**Tunnel-type tugger AGV, magnetic tape guided**

**Who needs it and why**
- Assembly plants and warehouses that move parts on castor trolleys along fixed one-way loops. People push these trolleys today.
- The vehicle drives in under a trolley, couples to it, tows it and lets it go, without an operator.
- We sell through dealers, who install and service it on site with hand tools and ordinary spare parts.

**Volume and price**
- 200 a year. Middle of the market: cost matters, but not ahead of reliability.

**Towing**
- Tows a 300 kg trolley at 40 m/min.
- Starts on a 1 % slope and reaches full speed within 3 s.
- Takes bends of 1 m radius.

**The trolleys (existing, fixed)**
- Underside 300 to 310 mm above the floor; 500 mm clear between the castors.
- The catch plate in the underside takes a 30 mm pin, which must enter it by at least 10 mm.
- Coupling must survive a trolley that stands out of place.
- It must uncouple while the trolley still leans on the pin.

**Vehicle**
- No longer than 1,300 mm; no heavier than 175 kg.
- One person can push it out of the way, with the battery live or dead.

**Site**
- Dry indoor concrete, sometimes dusty, with hollows up to 8 mm deep.
- Floor tape 30 or 50 mm wide, with 13.56 MHz tags beside stations and bends.

**Energy**
- 24 V, to suit the dealers' chargers.
- Four hours of towing on the level between charges.
- The battery comes out without lifting the vehicle.

**Stopping**
- Stops short of an obstacle standing in its lane.
- A touch at the front or an emergency button cuts the drive without relying on software.

---

## What the trolley dictates

The lowest trolley leaves 300 mm, so the deck lies at 285 mm. Everything fits below it: drive, suspension, battery and pin.

I plan on a 150 kg vehicle, so the train is 450 kg. With 2 % rolling resistance, the 1 % slope and 0.3 m/s² (full speed in 2.2 s), the pull is 450 × 9.81 × 0.03 + 450 × 0.3 = 270 N.

The pin sees most in a skidding stop. With 1,020 N on the tyres and a friction of 0.5, the train slows at 510 / 450 = 1.13 m/s², so the trolley pushes with 300 × 1.13 = 340 N. I double that and design for 700 N.

## Choices that shape the vehicle

| Question | Option | Result |
|---|---|---|
| Steering | Two driven wheels fixed to the body, swivel castors at both ends | Only the wheels' speeds hold the body's heading against the trolley's side pull. Rejected |
| | One steered wheel with a steering motor | One motor and chain must give all 17 N m, and the steering motor needs a gear of its own. Rejected |
| | Two driven wheels in a free-swivelling unit, fixed wheels at the tail | Their speed difference steers. **Chosen** |
| Grip | Unit floating on its own 22 kg | 216 N × 0.4 = 86 N of pull, against 270. Rejected |
| | Unit fixed in height | The tyres hang free over an 8 mm hollow. Rejected |
| | Unit pressed down by a spring | **Chosen** |
| Coupling | Pin pushed up by a screw | Drives hard against a misplaced trolley. Rejected |
| | Spring lifts the pin, a crank presses it down | Yields when it misses. **Chosen** |
| Battery | Lithium | Lighter, but dearer, and the mass limit doesn't need it. Rejected |
| | Two sealed 12 V, 55 Ah lead batteries | **Chosen** |

The drive swivels 90° each way, 572 mm ahead of the rear wheels. A 1 m bend needs about 35°.

## Holding 1,000 N on two tyres

A 50 mm hollow shaft turns and slides in two oil-free bushes. Its 33.5 mm bore holds the 32 mm spring, which saves height. The spring gives 9.6 N/mm × 84 mm = 805 N; with the unit's weight the tyres carry 1,020 N.

The guide takes some of this back. The pull acts at the floor, and the bushes' middles lie 142 and 213 mm above it, so they bear with three and two times the pull. At a friction of 0.15 they rub with 0.75 of it. With 0.4 at the tyres, the grip is 0.4 × 1,020 / (1 + 0.4 × 0.75) = 314 N. At the bottom of the 10 mm downward travel the load is about 910 N and, with the floor 10 mm further from the bushes, the grip 275 N. That just covers 270 N.

A cross pin lets the frame rock 3° each way, so both tyres share the load. Flanged bronze bushes take the pull along that pin, and they are the parts meant to wear.

## Two motors in a narrow frame

Each motor with gearhead and brake is 154 mm long, and the frame is 152 mm wide. So one lies ahead of the axle and one behind, facing opposite ways, and each tail passes the shortened side of the frame.

- **Torque:** each wheel needs 270 × 0.0625 / 2 = 8.4 N m. A 150 W motor gives 0.48 × 20 × 22/15 × 0.85 × 0.95 = 11 N m.
- **Speed:** 3,000 / 20 × 15/22 = 102 rpm, which is 40 m/min on 125 mm wheels.
- **Axle:** 510 N at 38.5 mm outside the frame gives 41 MPa in 17 mm steel.
- **Chain:** the motor's plate slides 4 mm, drawn by a jack screw.

## Lifting the drive to push the vehicle

An electric cylinder turns a rocker whose two rollers lift a disc on the shaft, at any steering angle. At the top it needs (985 + 230) × 65/50 = 1,580 N, or about 1,700 N with friction, of its 2,000 N. The wheels rise 18.8 mm. Without power, hand levers release the motor brakes and the wheels stay on the floor.

## A pin that may miss

The 30 mm pin rests flush with the deck and rises 45 mm, to 330 mm. On a level floor it enters the catch plate by 20 to 30 mm, or 18.5 mm at the least behind its chamfer. With the front castors in an 8 mm hollow the pin sits about 6.5 mm lower: a rise to 322 mm would then leave only 4 mm of entry, and this one leaves 12 mm. A pin resting 3 mm below the deck would need 48 mm of stroke, which leaves no room for the 50 mm bush. Its spring pushes with 95 N at the bottom and 63 N at the top. At 700 N the hollow section at the top of the bush sees about 15 MPa.

A self-locking worm motor gives 8 N m at a 22.5 mm throw. Uncoupling under a 270 N pull should take about 6.5 N m, an estimate still to be tested.

## Making 200 a year

Laser-cut and bent steel needs no tooling at this volume, and tabs in slots locate the main inner plates for welding. Castings would need patterns for each shape.

| Pieces | Material | Process | What it asks of the shape |
|---|---|---|---|
| Body, 3 to 8 mm plates | S235 | laser, bend, weld, powder coat | tabs and slots; bridge reamed after welding |
| Deck, hatch, lid, control plate | S235 | laser, powder coat | flat |
| Drive frame, lugs, motor plates | S235 | laser, bend, zinc | bores reamed; a way in for the reamer |
| Swivel shaft | C45 | turn, grind, chrome | ground over the bushes' travel |
| Tow pin | 42CrMo4 | turn, harden, grind | neck for a pressed plate |
| Hubs, sleeve, axle, pins | C45 | turn | bush seat and pilot in one chucking |
| Axle spacers and caps, spring seat and rod | 11SMnPb30 | turn | plain steps |
| Treads | TPU | moulded onto the hubs | crowned for draft |
| Battery tray and clamp | DX51D | laser, bend | 2 mm throughout |
| Rub strips | HDPE | rout | sunk screw heads |
| Lift disc | 42CrMo4 | laser, ream, mill | one dowel hole, one slot |
| Rock and rocker bushes | phosphor bronze | turn | flanged |
| Springs | spring steel | coil | closed ends |
| Tow pin's flange | stainless steel 303 | turn | bush seat and pilot in one chucking |
| Rocker shaft | S355 | turn | stepped for arms, levers and journals |

Motors, cylinder, castors, cam followers, sensors and controls are bought, so dealers can replace them. The oil-free bushes are bought too, but need a press.

## Energy, stopping and the moving cables

Towing on the level takes 88 N × 0.67 m/s = 59 W, about 100 W through the drive. Controls and brakes add 70 W. Four hours use 680 of the batteries' 1,320 Wh.

Emergency button, bumper and obstacle scanner act on a safety relay, which opens the contactor, the drivers' enable and the brakes' supply. At about 0.6 m/s² and 0.23 s of delay, the train stops from full speed in 0.52 m; the scanner's towing field stops it at 0.7 m. Floor tags select shorter fields at lower speeds.

Six cables reach the swivelling unit in a flat U of 55 mm radius, 7.9 times the thickest cable. It rolls between the sleeve's flange and a rim on the drive frame.

## Assembly and service

The body is welded and coated; castors, pin unit, sleeve and rocker follow. The drive unit is built on the bench and pushed up from below. Three long screws then wind down the top plate and load the spring; undone, they let it right off.

For the battery, a dealer removes four hatch screws, the plug and two tray screws. The drawer slides out over a sill 30 mm above the floor.

## Check against the brief

- **300 kg at 40 m/min:** met by calculation.
- **1 % slope, full speed within 3 s:** met at 2.2 s, with almost no reserve on a slippery floor with hollows. Taking the full 3 s needs 132 + 450 × 0.67 / 3 = 232 N, or a tyre friction of 0.32, which has to be measured on dusty concrete. Two more spring shims add about 12 N of grip, but take 25 N off the front castors.
- **1 m bends:** met for the steering, 35° of 90°. How a trolley follows, with only 34 mm free on the rub strip's side, is to be tested.
- **Under the trolley:** met; 15 mm above the deck, and 426 mm wide over strip and bumper against 500.
- **Pin entry:** met; at worst 18.5 mm on a level floor, 18.5 - 6.5 = 12 mm with the front castors in an 8 mm hollow, and 18.5 - 8 = 10.5 mm with every wheel in one. Against 10 mm that leaves 0.5 mm for castor wear and tolerances, whose limits must be worked out before release.
- **Misplaced trolley:** met; the spring yields at about 80 N.
- **Uncoupling under load:** to be tested.
- **Length:** met, 1,170 mm of 1,300 over bumper and socket cap.
- **Mass:** met, about 150 kg of 175.
- **Pushing by hand:** met with power; on lifted drive wheels it takes 150 × 9.81 × 0.02 = 29 N. With a dead battery the person also turns the gearing: to be tested.
- **Hollows:** met, 10 mm of travel for 8 mm.
- **Tape and tags:** sensor and reader chosen to suit; to be tested.
- **24 V:** met, 2 × 12 V. The dealers must say whether their chargers fit the keyed socket.
- **Four hours:** met by calculation; to be tested.
- **Battery removal:** met; the pack's top, at 256 mm, passes under the hatch's edge at 260 mm.
- **Stopping short:** met by calculation for what the scanner sees; to be tested. Missed for overhanging loads: the scanner looks out low in the nose. A second sensor must watch the lane above it, up to the top of the trolley's load; its view past the trolley has to be worked out. Floor tags must switch it off where the vehicle drives in under a trolley, or it stops short of that too.
- **Stop without software:** met for the emergency button and for anything that touches the bumper, 20 to 48 mm above the floor. Missed for an overhanging object that meets the nose higher up. The front above the scanner needs a touch cover up to deck height, wired to the safety relay. The emergency button lies 250 mm ahead of the pin. If the buyer's trolleys reach over it, a second one must go within reach.
- **Middle price:** not costed; the sum must include the rated scanner.
- **Hand tools, ordinary spares:** missed for pressed bushes, pressed wheel bearings and moulded treads. Dealers need sleeves, shafts, lugs, pin flanges and hubs with these fitted.
- **Dust:** scrapers guard the oil-free bushes. The controller board lies bare behind open vents and needs a cover.
- **No operator:** sensors and powered pin are drawn; the whole sequence is to be tested.

Three weak spots remain. The spring leaves the front castors only about 130 N, and 60 N in a loaded start, an estimate still to be tested. The scanner has no safety rating, so a site with people in the lane needs a rated one. Plants and warehouses have people, so every vehicle must carry one of performance level d, with field switching to match; it costs more and takes more room. The bumper is 28 mm deep, far less than the stopping distance at full speed, so it limits harm only at creeping speed; above that, the rated scanner must prevent the touch.

The model that follows has no rated scanner, upper sensor, touch cover or board cover yet. To do next:

1. Rebuild the nose with its scanner, upper sensor, touch cover and board cover, and measure the stopping distances. This holds up release.
2. Test uncoupling under a 270 N pull. This holds up release too.
3. Work out the limits of castor wear and tolerances for the pin's entry. So does this.

design.py (build123d, millimetres) builds the pieces and their assembly, and ends with product, the parts list, where each made piece names the folder of its shop programs. Its other words: bodies: what moves as one, the first standing still; joins: how the copies of a body hold; joints: a tree, each at 0 in the pose drawn; stops: copies that meet at the end of a range; loops: pins that close a linkage; couples: gears, screws, belts and cables; followers: pushed along until they touch; rolls: how it runs on the floor; springs: their two ends; cables: drawn only; order: each copy with the way it comes from, and how far; show: about six seconds of the product at work; along: threaded on before the wire is fixed; yearly: how many are made in a year; spec: the ratings, loads, sizes and flows of such a product; drives: what moves each axis; tools: tool points with their payload; unit: two parts of one bought reducer or screw; tolerances: datums, sizes and fits that matter, by piece. Part 1 of 4:

FILE: design.py
"""Tunnel-type magnetic-tape tugger AGV: 150 kg, tows 300 kg at 40 m/min. The nose points to -y; y = 0 is the step behind it."""

import math

from build123d import *


# Body
WIDTH, HEIGHT, CLEARANCE = 400, 285, 22
WALL, PLATE, SKIN, BULKHEAD, THIN = 6, 8, 3, 4, 2
HALF, INNER = WIDTH / 2, WIDTH / 2 - WALL
NOSE_Y, NOSE_FLAT, FACET = -298, 84, 28
NOSE_TOP, NOSE_BOTTOM, SHELF_Z, SLOT_Y = 245, 105, 52, -221
CORNER_Y = NOSE_Y + (HALF - NOSE_FLAT) * math.tan(math.radians(FACET))
SLOPE_Y, TAIL_Y, TAIL_Z = 745, 838, 251
ARCH_Z, ARCH_TOP, ARCH_FOOT = 120, 165, 253
VENT_X, VENT_Z, VENT_SLOT, VENT_PITCH, VENTS = 142, 179, (56, 5), 8.8, 7
DECK_Y, DECK_T, DECK_GAP = (31, 742), 4, 1
DECK_Z = HEIGHT - DECK_T
DECK_SCREW_X, DECK_SCREW_Y = 186, (40, 375, 728)
FINGER_HOLE_Y, EYE_HOLE_Y, DECK_HOLE = 241, 520, 16
LEDGE_W = 16
STRIP_T, STRIP_H, STRIP_Z, STRIP_RAMP, STRIP_TIP, STRIP_R = 16, 56, 164, 62, 2, 4
STRIP_SEAT, STRIP_POCKET, WASHER_T = 4.4, 13, 1.6
STRIP_HOLE_Y = [-160 + 155.5 * k for k in range(7)]
LONG_STRIP, SHORT_STRIP = (-230, 428), (742, 830)
LONG_STRIP_HOLES, SHORT_STRIP_HOLES = STRIP_HOLE_Y[:4], [766, 806]
HATCH, HATCH_Y, HATCH_Z = (268, 230), 562, 145  # its sill is level with the floor, for the battery tray to slide out
HATCH_SCREWS, HATCH_TAB = (254, 150), (24, 176, 5)
BRIDGE_Z, BAY_END = 156, 404
BRIDGE_TOP = BRIDGE_Z + PLATE
NOSE_FLOOR = NOSE_BOTTOM + PLATE
RISER_Y, REAR_SHELF_Z = 717, 130
GROMMET_X, GROMMET_HOLE, FRONT_GROMMET_Z, REAR_GROMMET_Z = 160, 44, 198, 232
TENON_X, TENON_W, TENON_PLAY = 100, 36, 0.2  # tabs in slots locate the plates for welding
BUMPER_R, BUMPER_Z, BUMPER_H, BUMPER_RAIL, BUMPER_DEPTH, BUMPER_CAP, CAP_HOLE = 300, 34, 28, 6, 28, 12, 3
EDGE_LEAD, LEAD_HOLE = (176, -203), 12

# Lid and controls
LID_HALF, LID_INSET, LID_GAP, HINGE_Y = 181, 18, 1, -25
LID_Z = NOSE_TOP - SKIN
LID_HOLES = [(-174, -209), (-68, -269), (0, -269), (68, -269), (174, -209)]
HINGE_X, HINGE_SIZE, HINGE_T, HINGE_HOLES = 127, 40, 4.5, 25
HINGE_Z = NOSE_TOP + HINGE_T
PANEL_HALF, PANEL_Y, PANEL_CLIP, PANEL_T, SPACER_H = 169, (-99, -237), (55, 26), 2, 10
PANEL_Z = NOSE_TOP + SPACER_H
PANEL_SCREWS = [(-160, -106), (160, -106), (-160, -204), (161, -165), (-112, -225), (112, -225)]
ROW_Y, BUTTON_X, BUTTON_HOLE = -165, 94, 22.3  # IEC 60947-5-1 mounting hole
BUTTONS = [(-BUTTON_X, ROW_Y + 45), (-BUTTON_X, ROW_Y), (-BUTTON_X, ROW_Y - 45), (BUTTON_X, ROW_Y + 32), (BUTTON_X, ROW_Y - 32)]
MUSHROOM = (-141, ROW_Y)
SCREEN, SCREEN_CUT, SCREEN_GLASS, SCREEN_DEPTH = (128, 102), (119, 93), (95, 54), 30
SCREEN_CLAMP = SCREEN_DEPTH - SKIN + THIN + 0.2  # the screws draw up 0.2
BREAKER, BREAKER_FOOT_AT = (140, -141), (162, -128)
BREAKER_DEPTH, RAIL_H, RAIL_SCREWS = 60, 7.5, 10  # IEC 60715 rail 35 x 7.5
RAIL_FOOT = BREAKER_DEPTH + RAIL_H
LID_CLIPS, LID_CLIP_Y = (136, 52, -100), -60
GAUGE = (142, -195)
HANDLE_Y, HANDLE_HOLES, HANDLE_H, HANDLE_FOOT = -248, 98, 32, 4.5
TOP_HOLES = [(-186, -8), (-173, -8)]

# Drive unit, about the swivel axis
SWIVEL_Y, SWIVEL, ROCK = 210, 90, 3
LIFT_UP, LIFT_DOWN = 20, 10
WHEEL_D, WHEEL_W, WHEEL_OUT, TREAD = 125, 35, 132, 7.5
AXLE_Z, AXLE_D = WHEEL_D / 2, 17
SIDE_X, SIDE_Z, SIDE_END, SIDE_SHORT = 70, (31, 115), 145, 40
MOTOR_Y, MOTOR_Z, MOTOR_SIZE, MOTOR_PILOT, MOTOR_PCD, MOTOR_SHAFT = 82, 73, 80, 40, 70, 14
MOTOR_X, MOTOR_CLAMPS = SIDE_X - WALL, [(-12, 34), (12, 34), (-6, -34)]  # each motor sits on a plate that slides; its screws lie outside chain and tyre
MOTOR_TRAVEL, CLAMP_WASHER = (-3, 1), (17, 6.4, 3)  # 3 away from the axle takes up 2% of chain wear; DIN 6340 washers
JACK_X, JACK_Z, JACK_TAB = 48, 80, 20  # a screw through the frame's end draws the plate by its tab
GEARHEAD_L, MOTOR_L, BRAKE_L, GEAR_RATIO = 62, 58, 34, 20
CHAIN_X, CHAIN_PITCH, CHAIN_LINKS, ROLLER_D, TOOTH_W = 89, 9.525, 36, 6.35, 5.3  # ISO 606 06B-1
SMALL_TEETH, LARGE_TEETH, SPROCKET_PCD, SPROCKET_PILOT = 15, 22, 48, 39
HUB_X = CHAIN_X + TOOTH_W / 2
BEARING_D, BEARING_W, BEARING_X = 35, 10, (90, 118)
CROSS_Y, CROSS_Z, ROCK_Z, ROCK_PIN, REAMER_WAY = 25.8, (50, 106), 90, 16, 26
ROCK_FLAT, ROCK_FLANGE, ROCK_BUSH_L, ROCK_FLOAT = 21, 26, 18, 0.8  # flanged bushes on two flats take the pull along the pin
FLAT_TOP = ROCK_Z + ROCK_FLANGE / 2 + 1
RELEASE_L, RELEASE_TURN = 46, 60  # the brakes' hand levers
GUARD_GAP, GUARD_Y, GUARD_Z, GUARD_SCREWS = 33, (-124, -60), (30, 109), [(-116, MOTOR_Z + dz) for dz in (-9, 9)]
SENSOR_Z, SENSOR_HOLES, SENSOR_HOLE_Z = 28, 90, 52
OVER_MOTORS, TIE_X = SIDE_Z[1] + 4, 34

# Swivel shaft and drive lift
SHAFT_D, SHAFT_BORE, SHAFT_PCD, SPRING_FLOOR, DISC_Z = 50, 33.5, 42, 104, 233
SHAFT_GROUND = SHAFT_D - 0.06
SHAFT_Z = AXLE_Z + AXLE_D / 2 + 1.3  # the shaft's foot meets the axle at the ends of the rock
SLEEVE_D, SLEEVE_FLANGE, SLEEVE_PCD, BUSH_D, BUSH_L, WIPER_H = 72, 112, 92, 60, 20, 4
BUSH_OVER = 0.06  # the bushes' outside (s6) and bore (E6) over their nominal sizes, for an H7 seat: the fits of ISO 4379
DRUM_Z = BRIDGE_Z - 16  # the flange's underside; its rim is the drum on which the steering loom winds
SLEEVE_Z = (CROSS_Z[1] + LIFT_UP, DISC_Z - LIFT_DOWN)
BUSH_Z = (SLEEVE_Z[0] + 2 + WIPER_H, SLEEVE_Z[1] - BUSH_L)
MARK_Z, MARK_ANGLES, MARK, MARK_DEPTH = 180, (-45, -135), (46, 12), 2.5  # two slots in the shaft, for two switches in the sleeve
MARK_MIDDLE = MARK_Z - (LIFT_UP - LIFT_DOWN) / 2
DISC_R, SECTOR_R, DISC_DOWEL, DISC_SLOT = 57, 71, 4, (5.05, 4.05)  # one dowel stands in a reamed hole, the other in a radial slot
POSTS, POST_D, POST_BORE, POST_THREAD, TOP_PLATE_Z = [(0, -69), (-62, 102), (62, 102)], 16, 11, 26, 265
POST_L = TOP_PLATE_Z - BRIDGE_Z
THRUST_H, SEAT_H = 9, 6
SEAT_Z = TOP_PLATE_Z - THRUST_H - SEAT_H
SHIM, SHIMS = (32, 22, 2), 2  # none to four, of 19 N each, set the wheels' load on a scale
SPRING_TOP = SEAT_Z - SHIMS * SHIM[2]
FOLLOWER, FOLLOWER_W, STUD_FIT = {6: (16, 16, 8), 8: (19, 20, 10)}, 12, 0.02  # cam followers CF6 and CF8: roller, stud, and the thread at its end; the plain shank lies in a reamed hole
ROCKER_ARM, ROCKER_LEVER, ROCKER_D, ARM_X, ARM_T, LEVER_X = 65, 50, (25, 22, 18), 56, 10, 88
PIVOT_Y, PIVOT_Z, PIVOT_PIN = SWIVEL_Y + ROCKER_ARM, 208, 12
ROLLER_Z = DISC_Z - FOLLOWER[8][0] / 2
CYLINDER_X, CYLINDER_Z, CYLINDER_L, EYE_PIN = LEVER_X + WALL / 2, PIVOT_Z + ROCKER_LEVER, 138, 8
LUG_X, LUG_W, LUG_FOOT, LUG_HOLES, LUG_TENON = 100, 68, 50, (38, 36), 17
LIFT_SWITCHES = [(-44 * math.sin(math.radians(a)), 44 * math.cos(math.radians(a))) for a in (23, -31)]  # the lever's edges reach them at -9 and +17 of lift

# Steering loom, about the swivel axis; angles run from +x toward the tail. It lies in a U between the sleeve's flange and a rim on the drive frame,
# and rolls from the one onto the other as the unit turns. The U moves 25 degrees each way on the frame, so it stays between the tyres.
LOOM_D, LOOM_BAND, LOOM_FOOT = 15, 1.5, 16  # the clips' bore, band and foot; the six cables lie 15.3 across
LOOM_INNER, LOOM_OUTER, LOOM_TURN = 66, 176, 104  # its two runs, and where the U stands when the unit is straight
LOOM_BEND = (LOOM_OUTER - LOOM_INNER) / 2  # 55: 7.9 diameters of the thickest cable
LOOM_FIXED, LOOM_MOVING, LOOM_RISE = 26, 74, 41  # its two clips, and how far past the fixed one it rises through the bridge
LOOM_SHELF, LOOM_SHELF_ARC, LOOM_SLOT = 69, (35, 180), (42, 22)
LOOM_TRAY_Z, RIM_R, RIM_H, RIM_ARC = GUARD_Z[1] + 1, LOOM_OUTER + 8, 15, (79, 134)

# Tow pin unit, about the pin's axis
PIN_Y, PIN_D, PIN_L, PIN_TOP, STROKE = 85, 30, 112, HEIGHT, 45  # the pin suits a standard 30 to 35 mm catch plate; it rests flush with the deck
PIN_FOOT = PIN_TOP - PIN_L
PIN_NECK, PIN_NECK_L, PIN_PRESS, PIN_BORE, PIN_BORE_L, PIN_GAP = 25, 11, 0.04, 18, 95, 2.5
FLANGE_D, FLANGE_T, FLANGE_HOLES, GUIDE_D, PIN_BUSH_D, PIN_BUSH_L = 74, 9, 41, 46, 38, 50
PIN_BUSH_OVER = 0.05  # the bush's outside (s6) and bore (E6) over their nominal sizes, for an H7 seat: the fits of ISO 4379
HAT_T, HAT_X, HAT_FOOT, HAT_W, HAT_HOLES, HAT_DOWEL, HAT_SLOT = 5, 56, 126, 80, (228, 56), 6, (9, 6.2)  # one dowel stands in a hole, the other in a slot
HAT_TOP = PIN_TOP - FLANGE_T
PIN_PLATE_TOP = PIN_FOOT + PIN_NECK_L
GUIDE_Z, PIN_GROOVE = PIN_PLATE_TOP + STROKE, PIN_PLATE_TOP - WALL
CRANK_T, CRANK_W, CRANK_SHAFT, CRANK_KEY = 10, 24, 12, (4, 1.8)  # DIN 6885 key: its width, and its way in the hub
CRANK_X = -GUIDE_D / 2 - 1.5 - FOLLOWER_W - CRANK_T  # the roller runs close beside the guide, 30 from the pin's axis
CRANK_Z = PIN_PLATE_TOP + FOLLOWER[6][0] / 2 + STROKE / 2
PIN_MOTOR_HOLES = [(y, z) for y in (-24, 24) for z in (-20, 20)]
WORM_CASE, WORM_OFFSET, PIN_MOTOR_CAN, PIN_MOTOR_END = (64, 64, 38), 22, (42, 67), 109
PIN_SWITCHES = [(-18, GUIDE_Z - 3), (18, PIN_GROOVE + 3)]  # they trip 3 mm before the ends, and the crank runs on for 0.25 s

# Support wheels
CASTOR_X, CASTOR_Y, CASTOR_D, CASTOR_TRAIL = 120, -110, 75, 28
REAR_X, REAR_Y, REAR_D = 140, 782, 100
CASTOR_PLATE, CASTOR_HOLES, CASTOR_T = (84, 104, 4), (60, 80), 3

# Batteries and electrics
BATTERY, BATTERY_Y, TERMINAL = (138, 229, 208), HATCH_Y, (45, 95)
BATTERY_X, TRAY_Z = BATTERY[0] / 2, CLEARANCE + PLATE
BATTERY_TOP = TRAY_Z + THIN + BATTERY[2]
PAD, PAD_SQUEEZED = (220, 40, 6), 4
BATTERY_STOP = (PAD[0], 60, 5)  # a flat stop behind each end pad, 1.5 higher than any screw's tip in the tray's end
TRAY_X, TRAY_Y, TRAY_LIP, TRAY_SIDE = BATTERY[0] + PAD_SQUEEZED + BATTERY_STOP[2], BATTERY[1] / 2 + 1, 24, 30  # half its inside, then its lips and sides
CLAMP_X, CLAMP_Z, CLAMP_W, CLAMP_H = TRAY_X + 14, BATTERY_TOP + PAD_SQUEEZED, 50, 12
TRAY_GUIDE, TRAY_SCREW_Z = (12, 20), TRAY_Z + 13
TRAY_GUIDE_Y = TRAY_Y + THIN + 1 + TRAY_GUIDE[0] / 2
PACK_FUSE, PACK_PLUG, PACK_HANDLE_Z, END_PAD_Z = (45, 179), (-45, 170), 85, 123  # on the tray's end at the hatch
EYE_BAR, EYE_BAR_Z, EYE_H = (2 * INNER, 36, BULKHEAD), HATCH_Z + HATCH[1] / 2, 12
CHASSIS, CHASSIS_Y, CHASSIS_LIFT = (328, 176), -118, 8
CHASSIS_Z = NOSE_FLOOR + CHASSIS_LIFT
CHASSIS_TOP = CHASSIS_Z + THIN
CHASSIS_SCREWS = [(-157, -76), (157, -76), (-4, -196), (-30, -40)]
BOARD, BOARD_AT, BOARD_T, BOARD_LIFT = (150, 112), (-86, -146), 1.6, 8
SOCKETS = {"pin switches": (-58, 47), "lift switches": (-43, 47), "trolley": (-29, 47), "tape": (-14, 47), "tags": (1, 47), "pin motor": (18, 47), "cylinder": (34, 47),
           "supply": (53, 47), "sounders": (-54, -47), "lamps": (30, -47), "scanner": (50, -47), "safety": (-67, 32), "buttons": (-67, 12), "screen": (-67, -12),
           "swivel switches": (-37, -47), "driver 1": (67, 14), "driver 2": (67, -12)}  # on the board
DRIVER, DRIVER_AT, DRIVER_HOLES = (74, 118, 33), [(42, -145), (122, -145)], 108
TERMINALS_AT, TERMINALS_HOLES = (108, -44), 86
CONTACTOR_AT, CONTACTOR_HOLES = (18, -50), 54
RELAY_AT, RELAY_HOLES = (-100, -57), 100
FUSE_AT, FUSE_HOLES, PLUG_HOLES = (164, 320), 76, 19
SCANNER_Y, SCANNER_HOLES, LAMP_X = -244, 48, 62
SPEAKER_FOOT, SPEAKER_HOLES = 52, 40
SOCKET_AT, SOCKET_HOLES = (110, 195), 40

# Fasteners
CLEAR = {3: 3.4, 4: 4.5, 5: 5.5, 6: 6.6, 8: 9}
PITCH = {3: 0.5, 4: 0.7, 5: 0.8, 6: 1, 8: 1.25}
CLINCH, STANDOFF_D = {4: (5.4, 7.9), 5: (6.4, 8.7)}, 4.2  # self-clinching nuts: hole, then outside
SUNK_HEAD = 2.24  # ISO 10642 head, in diameters
E_CLIP = {6: (12, 0.7), 12: (23, 1.3)}  # DIN 6799: groove, then outside and thickness

BASE, TOP = (Align.CENTER, Align.CENTER, Align.MIN), (Align.CENTER, Align.CENTER, Align.MAX)
UP, DOWN, LEFT, RIGHT, FORE, AFT = Rot(0, 0, 0), Rot(180, 0, 0), Rot(0, 90, 0), Rot(0, -90, 0), Rot(90, 0, 0), Rot(-90, 0, 0)


def grid(dx, dy, x=0, y=0):
    """The corners of a rectangle about x, y; its two ends if one side is 0."""
    return [(x + i, y + j) for i in sorted({-dx / 2, dx / 2}) for j in sorted({-dy / 2, dy / 2})]


def ring(pcd, count, start=45):
    return [(pcd / 2 * math.cos(a), pcd / 2 * math.sin(a)) for a in (math.radians(start + 360 * k / count) for k in range(count))]


def sector(r, arc):
    """A slice of a circle between two angles."""
    with BuildSketch() as slice_:
        with BuildLine():
            rim = CenterArc((0, 0), r, arc[0], arc[1] - arc[0])
            Polyline(rim @ 1, (0, 0), rim @ 0)
        make_face()
    return slice_.sketch


def round_swivel(angle, r, z=0.0):
    """A place so far from the swivel axis: its y points outward, its x clockwise."""
    return Pos(0, SWIVEL_Y, z) * Rot(0, 0, angle - 90) * Pos(0, r)


def nose(inset=0.0, half=INNER):
    """The faceted front in plan, so far inside the shell's face, from -half to half."""
    a = math.radians(FACET)
    crease, end = NOSE_FLAT - inset * math.tan(a / 2), NOSE_Y + (half - NOSE_FLAT) * math.tan(a) + inset / math.cos(a)
    return [(-half, end), (-crease, NOSE_Y + inset), (crease, NOSE_Y + inset), (half, end)]


def facet(side, x, inset=0.0):
    """A place on the floor under a corner facet: its x runs along the facet and its y inward."""
    return Pos(side * x, nose(0, x)[-1][1]) * Rot(0, 0, side * FACET) * Pos(0, inset)


def folded(points, t, r, plane=Plane.XY):
    """The section of a folded sheet: one face runs through the points, the metal lies to their left, r is the inside radius."""
    face = [Vector(*p) for p in points]
    ways = [(b - a).normalized() for a, b in zip(face, face[1:])]
    left = [Vector(-w.Y, w.X) for w in ways]
    back = [face[0] + left[0] * t, *(p + (m + n) * (t / (1 + m.dot(n))) for p, m, n in zip(face[1:], left, left[1:])), face[-1] + left[-1] * t]
    with BuildSketch(plane) as section:
        Polygon(*face, *back[::-1], align=None)
        for p, q, u, v in zip(face[1:], back[1:], ways, ways[1:]):
            inside, outside = (q, p) if u.cross(v).Z > 0 else (p, q)
            fillet(section.vertices().sort_by_distance(outside)[0], r + t)
            fillet(section.vertices().sort_by_distance(inside)[0], r)
    return section.sketch


def turned(*points):
    """The half section of a round piece from corners (diameter, z) or (diameter, z, chamfer), counter-clockwise."""
    corners = [Vector(p[0] / 2, p[1]) for p in points]
    outline = []
    for k, (p, here) in enumerate(zip(points, corners)):
        near = (corners[k - 1], corners[(k + 1) % len(corners)])
        outline += [here + (other - here).normalized() * p[2] for other in near] if len(p) > 2 else [here]
    with BuildSketch(Plane.XZ) as section:
        Polygon(*outline, align=None)
    return section.sketch


def drill(places, d, depth=None):
    with Locations(*places):
        Hole(d / 2, depth)


def countersink(places, m, depth=None):
    with Locations(*places):
        CounterSinkHole(CLEAR[m] / 2, round(SUNK_HEAD * m + 0.04, 1) / 2, depth, 90)


def tenons(y, z, play=0.0):
    """Two tabs of a plate whose underside is at z, in a bulkhead that begins at y; with play, their slots."""
    with Locations(*on(z + PLATE / 2, grid(2 * TENON_X, 0, 0, y + BULKHEAD / 2))):
        Box(TENON_W + play, BULKHEAD, PLATE + play, mode=Mode.SUBTRACT if play else Mode.ADD)


def on(z, points, way=UP):
    return [Pos(x, y, z) * way for x, y in points]


DECK_SCREWS = [*((s * DECK_SCREW_X, y) for s in (-1, 1) for y in DECK_SCREW_Y), (0, DECK_SCREW_Y[1])]
FIXED_LEAF = [p for s in (-1, 1) for p in grid(HINGE_HOLES, 0, s * HINGE_X, HINGE_Y + HINGE_HOLES / 2)]
LID_LEAF = [(x, y - HINGE_HOLES) for x, y in FIXED_LEAF]
BREAKER_FOOT = grid(0, 16, *BREAKER_FOOT_AT)
HANDLE_SCREWS = grid(HANDLE_HOLES, 0, 0, HANDLE_Y)
SPEAKERS = [facet(s, VENT_X) for s in (-1, 1)]
SPEAKER_SCREWS = [tuple((place * Pos(x, y)).position)[:2] for place in SPEAKERS for x, y in grid(SPEAKER_HOLES, 0, 0, SPEAKER_FOOT)]
BUMPER_SCREWS = [place * Pos(0, SKIN, BUMPER_Z) * AFT for place in (facet(-1, 172), Pos(0, NOSE_Y), facet(1, 172))]
EDGE_LEAD_OUT = facet(1, 184) * Pos(0, SKIN, BUMPER_Z) * AFT
CASTORS, REAR_WHEELS = grid(2 * CASTOR_X, 0, 0, CASTOR_Y), grid(2 * REAR_X, 0, 0, REAR_Y)
CASTOR_SCREWS = [p for c in CASTORS for p in grid(*CASTOR_HOLES, *c)]
REAR_SCREWS = [p for c in REAR_WHEELS for p in grid(*CASTOR_HOLES, *c)]
LUG_SCREWS = grid(2 * (LUG_X + LUG_HOLES[0]), LUG_HOLES[1], 0, PIVOT_Y)
HAT_DOWELS, SHELF_SCREWS = grid(HAT_HOLES[0], 0), ring(SLEEVE_PCD, 4, 0)
LOOM_CLIPS = [round_swivel(LOOM_FIXED, LOOM_INNER, BRIDGE_Z) * DOWN, round_swivel(LOOM_MOVING, LOOM_OUTER, LOOM_TRAY_Z + SKIN)]
LOOM_SCREWS = [place * Pos(0, -LOOM_FOOT) for place in LOOM_CLIPS]
LOOM_SLOT_AT = round_swivel(LOOM_FIXED, LOOM_INNER) * Pos(LOOM_RISE - 8)
EYE_SCREWS = grid(0, 22, 20, EYE_HOLE_Y)
BOARD_HOLES = grid(BOARD[0] - 10, BOARD[1] - 10) + grid(0, BOARD[1] - 40)
BOARD_SCREWS = [(BOARD_AT[0] + x, BOARD_AT[1] + y) for x, y in BOARD_HOLES]
UNIT_SCREWS = [*(p for c in DRIVER_AT for p in grid(0, DRIVER_HOLES, *c)), *grid(TERMINALS_HOLES, 0, *TERMINALS_AT),
               *grid(CONTACTOR_HOLES, 0, *CONTACTOR_AT), *grid(RELAY_HOLES, 0, *RELAY_AT)]


# The welded body. Its plates keep the vehicle's x and y.

def side_wall(strip_holes, other_holes):
    """A side wall laid flat: its x is the vehicle's y, its y the height."""
    arch = [(SWIVEL_Y - ARCH_FOOT / 2, CLEARANCE), (SWIVEL_Y - ARCH_TOP / 2, ARCH_Z), (SWIVEL_Y + ARCH_TOP / 2, ARCH_Z), (SWIVEL_Y + ARCH_FOOT / 2, CLEARANCE)]
    with BuildPart() as wall:
        with BuildSketch() as outline:
            Polygon((CORNER_Y, CLEARANCE), *arch, (TAIL_Y, CLEARANCE), (TAIL_Y, TAIL_Z), (SLOPE_Y, HEIGHT), (0, HEIGHT), (CORNER_Y, NOSE_TOP),
                    (CORNER_Y, NOSE_BOTTOM), (SLOT_Y, NOSE_BOTTOM), (SLOT_Y, SHELF_Z), (CORNER_Y, SHELF_Z), align=None)
            fillet([outline.vertices().sort_by_distance(p)[0] for p in arch], 12)
            fillet(outline.vertices().group_by(Axis.X)[-1], 2 * SKIN)
        extrude(amount=WALL)
        drill([(y, STRIP_Z) for y in strip_holes], 6)
        for y, z, d in other_holes:
            drill([(y, z)], d)
    return wall.part


def make_left_wall():
    return side_wall(STRIP_HOLE_Y, [(569, 210, 5)])


def make_right_wall():
    with BuildPart() as wall:
        add(side_wall(LONG_STRIP_HOLES + SHORT_STRIP_HOLES, [(188, 225, 9), (338, 225, 9)]))
        with BuildSketch():
            with Locations((HATCH_Y, HATCH_Z)):
                RectangleRounded(*HATCH, 6)
        extrude(amount=WALL, mode=Mode.SUBTRACT)
    return wall.part


def make_hatch_tab():
    with BuildPart() as tab:
        Box(*HATCH_TAB, align=BASE)
        drill(grid(0, HATCH_SCREWS[1], (HATCH_SCREWS[0] - HATCH[0]) / 2), 4)
    return tab.part


def make_front_bulkhead():
    with BuildPart() as bulkhead:
        extrude(folded([(DECK_Y[0] - DECK_GAP, HEIGHT), (0, HEIGHT), (0, SHELF_Z)], BULKHEAD, BULKHEAD, Plane.YZ), amount=INNER, both=True)
        drill([Pos(s * GROMMET_X, 0, FRONT_GROMMET_Z) * FORE for s in (-1, 1)], GROMMET_HOLE)
        tenons(0, BRIDGE_Z, TENON_PLAY)
        tenons(0, NOSE_BOTTOM, TENON_PLAY)
    return bulkhead.part


def make_rear_bulkhead():
    back = BAY_END + BULKHEAD
    with BuildPart() as bulkhead:
        extrude(folded([(back, CLEARANCE), (back, DECK_Z), (DECK_SCREW_Y[1] - 10, DECK_Z)], BULKHEAD, BULKHEAD, Plane.YZ), amount=INNER, both=True)
        with Locations(*on(DECK_Z, grid(2 * INNER, 0, 0, BAY_END))):
            Box(2 * (LEDGE_W + 10), 100, 16, align=TOP, mode=Mode.SUBTRACT)
        drill([Pos(s * GROMMET_X, back, REAR_GROMMET_Z) * AFT for s in (-1, 1)], GROMMET_HOLE)
        drill(on(DECK_Z, DECK_SCREWS[-1:]), 4, BULKHEAD)
        tenons(BAY_END, BRIDGE_Z, TENON_PLAY)
        tenons(BAY_END, CLEARANCE, TENON_PLAY)
    return bulkhead.part


def make_rear_wall():
    with BuildPart() as wall:
        extrude(folded([(TAIL_Y, CLEARANCE), (TAIL_Y, TAIL_Z), (SLOPE_Y, HEIGHT)], SKIN, SKIN, Plane.YZ), amount=INNER, both=True)
        with BuildSketch(Plane.XZ.offset(-TAIL_Y)):  # battery vents and charge socket
            with Locations((-SOCKET_AT[0], SOCKET_AT[1])), GridLocations(VENT_PITCH, 0, VENTS, 1):
                SlotOverall(*VENT_SLOT, rotation=90)
            with Locations(SOCKET_AT):
                Circle(12.5)
                with Locations(*grid(SOCKET_HOLES, 0)):
                    Circle(CLINCH[4][0] / 2)
        extrude(amount=SKIN, mode=Mode.SUBTRACT)
    return wall.part


def make_rear_floor():
    with BuildPart() as floor:
        extrude(folded([(BAY_END + BULKHEAD, CLEARANCE), (RISER_Y, CLEARANCE), (RISER_Y, REAR_SHELF_Z), (TAIL_Y - SKIN, REAR_SHELF_Z)], PLATE, 12, Plane.YZ), amount=INNER, both=True)
        drill(REAR_SCREWS, 8)
        tenons(BAY_END, CLEARANCE)
    return floor.part


def make_tray_guide():  # along x from its tapped end
    with BuildPart() as guide:
        Box(2 * TRAY_X, *TRAY_GUIDE, align=(Align.MIN, Align.CENTER, Align.MIN))
        drill([Pos(0, 0, TRAY_SCREW_Z - TRAY_Z) * RIGHT], 6, 16)
    return guide.part


def make_sensor_bar():
    with BuildPart() as bar:
        Box(*EYE_BAR, align=BASE)
        drill([(x, y - EYE_HOLE_Y) for x, y in EYE_SCREWS], 3)
    return bar.part


def make_bridge():
    with BuildPart() as bridge:
        with Locations((0, (BULKHEAD + BAY_END) / 2)):
            Box(2 * INNER, BAY_END - BULKHEAD, PLATE, align=BASE)
        with Locations((0, SWIVEL_Y)):
            Hole((SLEEVE_D + 0.4) / 2)
            countersink(on(PLATE, ring(SLEEVE_PCD, 4)), 8)
            drill(POSTS, POST_D + TENON_PLAY)
        tenons(0, 0)
        tenons(BAY_END, 0)
        with BuildSketch():
            with Locations(LOOM_SLOT_AT):
                SlotOverall(*LOOM_SLOT)
        extrude(amount=PLATE, mode=Mode.SUBTRACT)
        with Locations((CYLINDER_X, PIVOT_Y - CYLINDER_L + LUG_TENON)):
            Box(WALL + TENON_PLAY, TENON_W + TENON_PLAY, PLATE, align=BASE, mode=Mode.SUBTRACT)
        with Locations(*(p for y in STRIP_HOLE_Y if 0 < y < BAY_END for p in grid(2 * INNER, 0, 0, y))):  # room for the strips' screws
            Box(8, 12, PLATE, align=BASE, mode=Mode.SUBTRACT)
        drill(grid(*HAT_HOLES, 0, PIN_Y) + LUG_SCREWS, 8)
        drill([(x, PIN_Y) for x, _ in HAT_DOWELS], HAT_DOWEL - 0.02)
        drill([(0, PIN_Y)], CLEAR[6])
        drill([tuple(LOOM_SCREWS[0].position)[:2]], 5)
        drill(grid(0, FUSE_HOLES, *FUSE_AT), 4)
    return bridge.part


def make_deck_ledge():
    with BuildPart() as ledge:
        with Locations((0, sum(DECK_Y) / 2)):
            Box(LEDGE_W, DECK_Y[1] - DECK_Y[0], WALL, align=BASE)
        drill([(0, y) for y in DECK_SCREW_Y], 4)
    return ledge.part


def make_nose_shell():
    with BuildPart() as shell:
        extrude(folded(nose(0, INNER + SKIN * math.sin(math.radians(FACET))), SKIN, SKIN), amount=NOSE_TOP - NOSE_BOTTOM)
        for place in SPEAKERS:
            with BuildSketch(Plane(place * Pos(0, 0, VENT_Z - NOSE_BOTTOM) * FORE)):
                with GridLocations(VENT_PITCH, 0, VENTS, 1):
                    SlotOverall(*VENT_SLOT, rotation=90)
            extrude(amount=-SKIN, mode=Mode.SUBTRACT)
    return shell.part


def nose_plan(inset, half, back, r):
    with BuildSketch() as plan:
        Polygon(*nose(inset, half), (half, back), (-half, back), align=None)
        fillet(plan.vertices().filter_by(lambda v: v.Y < back - 1 and (abs(v.X) < INNER - 1)), r)
    return plan.sketch


def make_nose_top():
    with BuildPart() as top:
        extrude(nose_plan(SKIN, INNER, 0, SKIN), amount=SKIN)
        extrude(nose_plan(LID_INSET - LID_GAP, LID_HALF + LID_GAP, HINGE_Y + LID_GAP / 2, 6 + LID_GAP), amount=SKIN, mode=Mode.SUBTRACT)
        drill(FIXED_LEAF, CLINCH[4][0])
        drill(TOP_HOLES, 2.5)
    return top.part


def make_lid_ledge():
    outer, inner, back = LID_HALF + 7, LID_HALF - 14, -195
    with BuildPart() as ledge:
        with BuildSketch():
            Polygon(*nose(LID_INSET - 8, outer), (outer, back), (inner, back), *nose(LID_INSET + 18, inner)[::-1], (-inner, back), (-outer, back), align=None)
        extrude(amount=SKIN)
        drill(LID_HOLES, 3)  # for screws that lock the lid, which are not fitted
    return ledge.part


def make_nose_floor():
    with BuildPart() as floor:
        extrude(nose_plan(SKIN, INNER, 0, SKIN), amount=PLATE)
        tenons(0, 0)
        drill(CASTOR_SCREWS, 8)
        drill(CHASSIS_SCREWS + SPEAKER_SCREWS, 4)
        drill(grid(SCANNER_HOLES, 0, 0, SCANNER_Y), CLEAR[4])
        drill(grid(2 * LAMP_X, 0, 0, SCANNER_Y), 12.5)
        drill([(0, SCANNER_Y)], 16)
        drill([EDGE_LEAD], LEAD_HOLE)
    return floor.part


def make_shelf():
    with BuildPart() as shelf:
        extrude(nose_plan(0, INNER, SLOT_Y + 2 * SKIN, 2 * SKIN), amount=SKIN)
        with BuildSketch():  # openings over the bumper's lead and plug
            with Locations((EDGE_LEAD[0], -233)):
                SlotOverall(26, 10)
            with Locations((134, -249)):
                Rectangle(32, 14)
            with Locations((156, -242)):
                Circle(2.5)
        extrude(amount=SKIN, mode=Mode.SUBTRACT)
    return shelf.part


def make_slot_back():
    with BuildPart() as back:
        Box(2 * INNER, NOSE_BOTTOM - SHELF_Z, SKIN, align=(Align.CENTER, Align.MIN, Align.MAX))
    return back.part


def make_bumper_carrier():
    with BuildPart() as carrier:
        extrude(folded(nose(0, INNER), SKIN, BUMPER_R - SKIN, Plane.XY.offset(CLEARANCE)), amount=SHELF_Z - SKIN - CLEARANCE)
        drill(BUMPER_SCREWS, CLEAR[5], 2 * SKIN)
        drill([EDGE_LEAD_OUT], 8, 2 * SKIN)
    return carrier.part


def make_cylinder_lug():  # laid flat about the foot of its eye
    eye, r = CYLINDER_Z - BRIDGE_TOP, 11
    with BuildPart() as lug:
        with BuildSketch():
            Polygon((-r, 0), (44, 0), (r, eye - 26), (r, eye), (-r, eye), align=None)
            with Locations((0, eye)):
                Circle(r)
            with Locations((LUG_TENON, -PLATE / 2)):
                Rectangle(TENON_W, PLATE)
        extrude(amount=WALL)
        drill([(0, eye)], EYE_PIN + 0.2)
    return lug.part


def make_post():  # tapped at the top and clear below, for a screw long enough to let the spring right off
    clear = POST_L - POST_THREAD
    with BuildPart() as post:
        revolve(turned((POST_BORE, 0), (POST_D, 0), (POST_D, POST_L), (8, POST_L), (8, clear + 0.9), (POST_BORE, clear)))
    return post.part


# Deck, strips and bumper

def make_deck():
    with BuildPart() as deck:
        with BuildSketch():
            with Locations((0, sum(DECK_Y) / 2)):
                RectangleRounded(2 * (INNER - DECK_GAP), DECK_Y[1] - DECK_Y[0], 3)
        extrude(amount=DECK_T)
        drill([(0, PIN_Y)], FLANGE_D + 2)
        drill([(0, FINGER_HOLE_Y), (0, EYE_HOLE_Y)], DECK_HOLE)
        countersink(on(DECK_T, DECK_SCREWS), 4)
    return deck.part


def make_hatch():
    with BuildPart() as hatch:
        with BuildSketch():
            RectangleRounded(HATCH[0] - 2 * DECK_GAP, HATCH[1] - 2 * DECK_GAP, 5)
        extrude(amount=SKIN)
        countersink(on(0, grid(*HATCH_SCREWS), DOWN), 4)
    return hatch.part


def strip_crest(span, lead, tail):
    """The outer face of a rub strip from its front end, with a ramp at each end."""
    length = span[1] - span[0]
    return [(0, STRIP_T - min(lead, STRIP_T - STRIP_TIP)), (lead, STRIP_T), (length - tail, STRIP_T), (length, STRIP_T - min(tail / 2, STRIP_T - STRIP_TIP))]


LONG_CREST, SHORT_CREST = strip_crest(LONG_STRIP, STRIP_RAMP, 24), strip_crest(SHORT_STRIP, 4, 8)


def rub_strip(crest, holes):
    with BuildPart() as strip:
        with BuildSketch(Plane.XZ):
            Polygon((0, 0), (crest[-1][0], 0), *crest[::-1], align=None)
        extrude(amount=STRIP_H / 2, both=True)
        with BuildSketch(Plane.YZ) as section:
            Rectangle(STRIP_H, STRIP_T, align=BASE[1:])
            fillet(section.vertices().group_by(Axis.Y)[-1], STRIP_R)
        extrude(amount=crest[-1][0], mode=Mode.INTERSECT)
        with Locations(*on(STRIP_T, [(x, 0) for x in holes])):
            CounterBoreHole(CLEAR[6] / 2, STRIP_POCKET / 2, STRIP_T - STRIP_SEAT)
    return strip.part


def make_long_strip():
    return rub_strip(LONG_CREST, [y - LONG_STRIP[0] for y in LONG_STRIP_HOLES])


def make_short_strip():
    return rub_strip(SHORT_CREST, [y - SHORT_STRIP[0] for y in SHORT_STRIP_HOLES])


def bumper_section(near, far, corner, place):
    """A section from near to far in front of the carrier, square to the facet at that place."""
    with BuildSketch(Plane(place * Pos(0, -(near + far) / 2) * LEFT * Rot(0, 0, 90))) as section:
        Rectangle(far - near, BUMPER_H)
        fillet(section.vertices().group_by(Axis.X)[0], corner)
    return section.sketch


def along_bumper(near, far, corner, half):
    """That section, swept round the nose from -half to half."""
    with BuildPart() as edge:
        with BuildLine() as path:
            FilletPolyline(*nose(0, half), radius=BUMPER_R)
        sweep(bumper_section(near, far, corner, facet(-1, half)), path=path.wire())
    return edge.part


BUMPER_END = HALF - 3
CAP_X = BUMPER_END - BUMPER_CAP * math.cos(math.radians(FACET))


def make_bumper_rail():
    with BuildPart() as rail:
        add(along_bumper(0, BUMPER_RAIL, 0.5, BUMPER_END))
        drill([Pos(0, 0, -BUMPER_Z) * place for place in BUMPER_SCREWS], 5, SKIN + BUMPER_RAIL)
    return rail.part


def make_bumper():
    return along_bumper(BUMPER_RAIL, BUMPER_DEPTH, 11, CAP_X)


def make_bumper_cap():
    with BuildPart() as cap:
        extrude(bumper_section(BUMPER_RAIL, BUMPER_DEPTH, 11, UP), amount=BUMPER_CAP / 2, both=True)
        drill([(0, -(BUMPER_RAIL + BUMPER_DEPTH) / 2 + CAP_HOLE)], CAP_HOLE)
    return cap.part


# Lid and controls

def make_lid():
    with BuildPart() as lid:
        extrude(nose_plan(LID_INSET, LID_HALF, HINGE_Y - LID_GAP / 2, 6), amount=SKIN)
        with BuildSketch():
            for place, size in (((0, ROW_Y), SCREEN_CUT), (BREAKER, (19, 46)), (GAUGE, (33.4, 21.4))):
                with Locations(place):
                    Rectangle(*size)
        extrude(amount=SKIN, mode=Mode.SUBTRACT)
        drill([*BUTTONS, MUSHROOM], BUTTON_HOLE)
        drill(PANEL_SCREWS + LID_LEAF, CLINCH[4][0])
        drill(HANDLE_SCREWS, CLINCH[5][0])
        drill(BREAKER_FOOT, 3)
        countersink(on(SKIN, LID_HOLES), 3)
    return lid.part


def make_control_plate():
    (back, front), (dx, dy) = PANEL_Y, PANEL_CLIP
    with BuildPart() as plate:
        with BuildSketch() as outline:
            Polygon((-PANEL_HALF, back), (-PANEL_HALF, front + dy), (dx - PANEL_HALF, front), (PANEL_HALF - dx, front), (PANEL_HALF, front + dy), (PANEL_HALF, back), align=None)
            fillet(outline.vertices(), 3)
            for place, size in (((0, ROW_Y), (SCREEN[0] + 1, SCREEN[1] + 1)), (BREAKER, (26, 43)), (GAUGE, (37, 25))):
                with Locations(place):
                    Rectangle(*size, mode=Mode.SUBTRACT)
        extrude(amount=PANEL_T)
        drill(BUTTONS, 30.5)
        drill([MUSHROOM], 44)
        drill(PANEL_SCREWS, CLEAR[4])
    return plate.part


def make_screen_clamp():
    x, z = SCREEN[0] / 2 + THIN, -SCREEN_CLAMP
    with BuildPart() as clamp:
        extrude(folded([(-x, 0), (-x, z), (x, z), (x, 0)], THIN, THIN, Plane.XZ), amount=15, both=True)
        drill(grid(70, 0), CLEAR[4])
    return clamp.part


def make_breaker_bracket():
    under = -RAIL_FOOT - SKIN
    with BuildPart() as bracket:
        extrude(folded([(-11, under), (15.5, under), (15.5, -SKIN), (33, -SKIN)], SKIN, SKIN, Plane.XZ.offset(-7)), amount=22, both=True)
        drill([(x - BREAKER[0], y - BREAKER[1]) for x, y in BREAKER_FOOT], CLEAR[3])
        drill(grid(RAIL_SCREWS, 0), 3)
    return bracket.part


def make_breaker_rail():
    with BuildPart() as rail:
        extrude(folded([(-17.5, RAIL_H - 1), (-13.5, RAIL_H - 1), (-13.5, 0), (13.5, 0), (13.5, RAIL_H - 1), (17.5, RAIL_H - 1)], 1, 0.8, Plane.YZ), amount=10, both=True)
        drill(grid(RAIL_SCREWS, 0), CLEAR[3])
    return rail.part


def make_cable_clip():  # it hangs from z = 0
    with BuildPart() as clip:
        Box(30, 24, 2, align=TOP)
        Box(30, 10, 16, align=TOP)
        with Locations((0, 0, -9)):
            Box(26, 10, 10, mode=Mode.SUBTRACT)
    return clip.part


def hinge_leaf(fixed):
    """A leaf about the hinge's axis, x; the fixed one carries the pin."""
    knuckle = HINGE_SIZE / 4
    with BuildPart() as leaf:
        with Locations((0, HINGE_SIZE / 4, 0)):
            Box(HINGE_SIZE, HINGE_SIZE / 2, HINGE_T, align=TOP)
        fillet(leaf.edges().filter_by(Axis.Z).group_by(Axis.Y)[-1], 2)
        Cylinder(HINGE_T, HINGE_SIZE, rotation=(0, 90, 0))
        with Locations((-knuckle / 2, 0, 0), (1.5 * knuckle, 0, 0)):
            Box(knuckle + 0.3, 2 * HINGE_T + 0.6, 2 * HINGE_T, mode=Mode.SUBTRACT)
        Cylinder(2 if fixed else 2.05, HINGE_SIZE, rotation=(0, 90, 0), mode=Mode.ADD if fixed else Mode.SUBTRACT)
        countersink(on(0, grid(HINGE_HOLES, 0, 0, HINGE_HOLES / 2)), 4)
    return leaf.part


def make_fixed_leaf():
    return hinge_leaf(True)


def make_lid_leaf():
    return hinge_leaf(False)


def make_handle():
    foot, grip, leg, under = HANDLE_FOOT, 28, 40, HANDLE_H - 10
    with BuildPart() as handle:
        with BuildSketch(Plane.XZ) as bow:
            Polygon((-leg, 0), (-leg + 8, 0), (-grip + 4, under), (grip - 4, under), (leg - 8, 0), (leg, 0), (leg, foot), (grip, HANDLE_H), (-grip, HANDLE_H), (-leg, foot), align=None)
            fillet(bow.vertices().filter_by(lambda v: abs(v.Y - under) < 0.01), 10)
        extrude(amount=9, both=True)
        with BuildSketch(Plane.YZ) as waist:
            Trapezoid(18, HANDLE_H, 85, align=(Align.CENTER, Align.MIN))
            fillet(waist.vertices().group_by(Axis.Y)[-1], 5)
        extrude(amount=leg, both=True, mode=Mode.INTERSECT)
        with BuildSketch():
            SlotOverall(HANDLE_HOLES + 18, 18)
            Rectangle(2 * leg - 8, 20, mode=Mode.SUBTRACT)
        extrude(amount=foot)
        for s in (-1, 1):  # a cast recess in each leg
            with BuildSketch(Plane((s * (leg + grip) / 2, 0, (foot + HANDLE_H) / 2), (0, 1, 0), (s * (HANDLE_H - foot), 0, leg - grip))):
                SlotOverall(20, 8, rotation=90)
            extrude(amount=-0.8, mode=Mode.SUBTRACT)
        countersink(on(foot, grid(HANDLE_HOLES, 0)), 5)
    return handle.part


def make_button_bezel():
    with BuildPart() as bezel:
        revolve(turned((0, -14), (22, -14, 0.5), (22, 0), (29, 0), (29, 13, 1.5), (22, 13), (22, 8), (0, 8)))
    return bezel.part


def make_button_cap():
    with BuildPart() as cap:
        Cylinder(10.9, 5, align=BASE)
        fillet(cap.edges().sort_by(Axis.Z)[-1], 1)
    return cap.part


def make_mushroom_collar():
    with BuildPart() as collar:
        revolve(turned((0, -14), (22, -14, 0.5), (22, 0), (29, 0), (29, 8, 1), (0, 8)))
    return collar.part


def make_mushroom():
    with BuildPart() as head:
        revolve(turned((0, 0), (24, 0), (24, 3), (40, 3), (40, 7.5), (35, 13), (22, 14), (20, 13.2), (0, 13.2)))
        fillet(head.edges().filter_by(GeomType.CIRCLE).filter_by(lambda e: e.radius > 17 and e.center().Z > 6), 3)
    return head.part


def make_stop_collar():
    with BuildPart() as disc:
        Cylinder(27, 0.8, align=BASE)
        Hole(BUTTON_HOLE / 2)
    return disc.part


def make_contact_block():
    with BuildPart() as block:
        Cylinder(14.5, 12, align=TOP)
        with Locations((0, 0, -12)):
            Box(28, 40, 30, align=TOP)
        Hole(11, 13)
    return block.part


def make_touchscreen():
    with BuildPart() as screen:
        with BuildSketch():
            RectangleRounded(*SCREEN, 2)
        extrude(amount=7)
        Box(SCREEN_CUT[0] - 1, SCREEN_CUT[1] - 1, SCREEN_DEPTH, align=TOP)
        with Locations((0, 0, 7)):
            Box(*SCREEN_GLASS, 1.5, align=TOP, mode=Mode.SUBTRACT)
        drill(on(-SCREEN_DEPTH, grid(70, 0), DOWN), 4, 10)
    return screen.part


def make_screen_glass():
    with BuildPart() as glass:
        Box(*SCREEN_GLASS, 1, align=BASE)
    return glass.part


def make_breaker():
    with BuildPart() as breaker:
        with BuildSketch(Plane.YZ):
            with Locations((0, -BREAKER_DEPTH - 5)):
                Rectangle(81, 51, align=BASE[1:])
                Rectangle(45, BREAKER_DEPTH + 11, align=BASE[1:])
                Rectangle(33.8, 5, align=BASE[1:], mode=Mode.SUBTRACT)
            with Locations((0, -BREAKER_DEPTH)):  # its foot hooks under the rail's lips
                Rectangle(35, 1, align=TOP[1:], mode=Mode.SUBTRACT)
        extrude(amount=9, both=True)
    return breaker.part


def make_breaker_toggle():
    with BuildPart() as toggle:
        with BuildSketch(Plane.YZ):
            Polygon((-18, 0), (-4, 0), (-13, 7), (-18, 7), align=None)
        extrude(amount=7, both=True)
    return toggle.part


def make_gauge():
    with BuildPart() as gauge:
        Box(36, 24, 5, align=BASE)
        Box(33, 21, 32, align=TOP)
        with Locations((0, 0, 5)):
            Box(26, 12, 1, align=TOP, mode=Mode.SUBTRACT)
        with BuildSketch(Plane.XZ):  # snap barbs
            Polygon((-16.5, -10), (16.5, -10), (17.3, -SKIN - 0.05), (-17.3, -SKIN - 0.05), align=None)
        extrude(amount=4, both=True)
    return gauge.part

# Drive unit, about the swivel axis at floor level. The left half is drawn; the right half is the same, turned half round.

def make_drive_side():
    out = SIDE_X + WALL
    with BuildPart() as side:
        extrude(folded([(-SIDE_X, -SIDE_END), (out, -SIDE_END), (out, SIDE_SHORT)], WALL, 8, Plane.XY.offset(SIDE_Z[0])), amount=SIDE_Z[1] - SIDE_Z[0])
        with BuildSketch(Plane.YZ.offset(SIDE_X)):
            with Locations((sum(MOTOR_TRAVEL) / 2 - MOTOR_Y, MOTOR_Z)):  # slots for the motor's shaft and for the screws of its plate
                SlotCenterToCenter(MOTOR_TRAVEL[1] - MOTOR_TRAVEL[0], MOTOR_SHAFT + 6)
                with Locations(*MOTOR_CLAMPS):
                    SlotCenterToCenter(MOTOR_TRAVEL[1] - MOTOR_TRAVEL[0], CLEAR[6])
            with Locations((0, AXLE_Z)):
                Circle(AXLE_D / 2)
            with Locations(*grid(2 * CROSS_Y + PLATE, 0, 0, sum(CROSS_Z) / 2)):  # for the cross walls' tabs
                Rectangle(PLATE + TENON_PLAY, TENON_W + TENON_PLAY)
        extrude(amount=WALL, mode=Mode.SUBTRACT)
        drill([Pos(0, -SIDE_END, ROCK_Z) * FORE], REAMER_WAY, WALL)  # the way to the rock pin's holes, for drill and reamer after welding
        drill([Pos(x, -SIDE_END, z) * FORE for x, z in grid(SENSOR_HOLES, 0, 0, SENSOR_HOLE_Z)], 4, WALL)
        drill([Pos(out, y, z) * LEFT for y, z in GUARD_SCREWS], 4, WALL)
        drill([Pos(JACK_X, -SIDE_END, JACK_Z) * FORE], CLEAR[5], WALL)
    return side.part


def make_motor_plate():  # on the gearhead's face, z = 0, with +x toward the axle
    half, r, tab_y, tab_z = MOTOR_SIZE / 2, 8, JACK_Z - MOTOR_Z, JACK_X - MOTOR_X
    out = -half - r - WALL
    with BuildPart() as plate:
        with BuildSketch():
            RectangleRounded(MOTOR_SIZE, MOTOR_SIZE + 2, 6)
        extrude(amount=WALL)
        extrude(folded([(0, WALL), (out, WALL), (out, tab_z - 10)], WALL, r, Plane.XZ.offset(-tab_y)), amount=JACK_TAB / 2, both=True)
        Hole((MOTOR_PILOT + 0.3) / 2)
        countersink(on(WALL, ring(MOTOR_PCD, 4)), 6, WALL)
        drill(MOTOR_CLAMPS, 6)
        drill([Pos(out, tab_y, tab_z) * RIGHT], 5, WALL)
    return plate.part


def make_chain_guard():  # a hood over the motor's sprocket, and a tongue over the chain behind the wheel
    near, far, (front, back), (low, high) = SIDE_X + WALL + 10, SIDE_X + WALL + GUARD_GAP + THIN, GUARD_Y, GUARD_Z
    bend = 2 * THIN
    with BuildPart() as guard:
        extrude(folded([(near, low), (far, low), (far, high), (near, high)], THIN, THIN, Plane.XZ.offset(-back)), amount=back - front - bend)
        extrude(folded([(near, front), (far, front), (far, front + bend + 1)], THIN, THIN, Plane.XY.offset(low + bend + 1)), amount=high - low - 2 * (bend + 1))
        with Locations((near, back, high)):
            Box(WHEEL_OUT - WHEEL_W - 2 - near, SIDE_SHORT - back, THIN, align=(Align.MIN, Align.MIN, Align.MAX))
        drill([Pos(far, 0, AXLE_Z) * LEFT], WHEEL_D + 7, THIN)
        drill([Pos(far, y, z) * LEFT for y, z in GUARD_SCREWS], CLEAR[4], THIN)
    return guard.part


def make_guard_spacer():
    return tube(8, 5, GUARD_GAP)


def make_cable_tie():  # round the front motor and three cables on it
    half, corner, top = MOTOR_SIZE / 2, MOTOR_SIZE / 2 - 9, OVER_MOTORS - MOTOR_Z + 3.7
    with BuildPart() as tie:
        with BuildSketch(Plane.YZ):
            bundle = Polygon((-half, -corner), (-corner, -half), (corner, -half), (half, -corner), (half, corner), (corner, half), (2, top), (-16, top), (-corner, half), (-half, corner), align=None)
            offset(amount=1.3)
            add(bundle, mode=Mode.SUBTRACT)
        extrude(amount=2.4, both=True)
    return tie.part


def make_gearhead_tie():  # round its gearhead and the same three
    r, top = MOTOR_SIZE / 2 - 1, OVER_MOTORS - MOTOR_Z + 3.7
    with BuildPart() as tie:
        for grown, mode in ((1.3, Mode.ADD), (0, Mode.SUBTRACT)):
            with BuildSketch(Plane.YZ):
                Circle(r + grown)
                Polygon((-33 - grown, 20), (29 + grown, 25), (2 + grown / 2, top + grown), (-16 - grown / 2, top + grown), align=None)
            extrude(amount=2.4, both=True, mode=mode)
    return tie.part


def make_cross_wall():
    with BuildPart() as wall:
        with Locations((0, sum(CROSS_Z) / 2 - ROCK_Z)):
            Box(2 * SIDE_X, CROSS_Z[1] - CROSS_Z[0], PLATE, align=BASE)
            Box(2 * (SIDE_X + WALL), TENON_W, PLATE, align=BASE)
        Hole(ROCK_PIN / 2)
    return wall.part


def make_axle():
    end, d = BEARING_X[1] + BEARING_W - 0.5, AXLE_D - 0.02
    with BuildPart() as axle:
        revolve(turned((0, -end), (d, -end, 0.8), (d, end, 0.8), (0, end)))
        drill([Pos(0, 0, end), Pos(0, 0, -end) * DOWN], 6, 18)
    return axle.part


def bush(outside, bore, length, flange=0, flange_t=0):
    """A plain bush from z = 0 up; its flange, if it has one, lies below z = 0."""
    foot = [(bore, -flange_t, 0.3), (flange, -flange_t, 0.4), (flange, 0), (outside, 0)] if flange else [(bore, 0, 0.3), (outside, 0, 0.4)]
    with BuildPart() as part:
        revolve(turned(*foot, (outside, length, 0.4), (bore, length, 0.3)))
    return part.part


def make_inner_spacer():
    return bush(22, AXLE_D + 0.2, BEARING_X[0] - SIDE_X - WALL)


def make_bearing_spacer():
    return bush(22, AXLE_D + 0.2, BEARING_X[1] - BEARING_X[0] - BEARING_W)


def make_axle_cap():
    with BuildPart() as cap:
        revolve(turned((0, 0), (22, 0), (22, 5, 0.5), (0, 5)))
        countersink(on(5, [(0, 0)]), 6)
    return cap.part


def make_hub():  # z is the distance from the vehicle's centre line
    rim, inner, (near, far), boss = WHEEL_D - 2 * TREAD, WHEEL_OUT - WHEEL_W, BEARING_X, 57
    seat = BEARING_D - 0.02  # an N7 seat
    with BuildPart() as hub:
        revolve(turned((seat, HUB_X - 4, 0.5), (SPROCKET_PILOT - 0.05, HUB_X - 4, 0.4), (SPROCKET_PILOT - 0.05, HUB_X), (boss, HUB_X, 0.5), (boss, inner), (rim, inner),
                       (rim, WHEEL_OUT), (seat, WHEEL_OUT, 0.5), (seat, far), (30, far), (30, near + BEARING_W), (seat, near + BEARING_W)))
        drill(on(HUB_X, ring(SPROCKET_PCD, 4), DOWN), 5, 13)
    return hub.part


def make_tread():
    inner, shoulder = WHEEL_OUT - WHEEL_W, WHEEL_D - 0.6  # the crown is the mould's draft
    with BuildPart() as tread:
        revolve(turned((WHEEL_D - 2 * TREAD, inner), (shoulder, inner), (WHEEL_D, inner + WHEEL_W / 2), (shoulder, WHEEL_OUT), (WHEEL_D - 2 * TREAD, WHEEL_OUT)))
        fillet(tread.edges().filter_by(GeomType.CIRCLE).group_by(SortBy.RADIUS)[-2], 2)
    return tread.part


def pitch_radius(teeth):
    return CHAIN_PITCH / 2 / math.sin(math.pi / teeth)
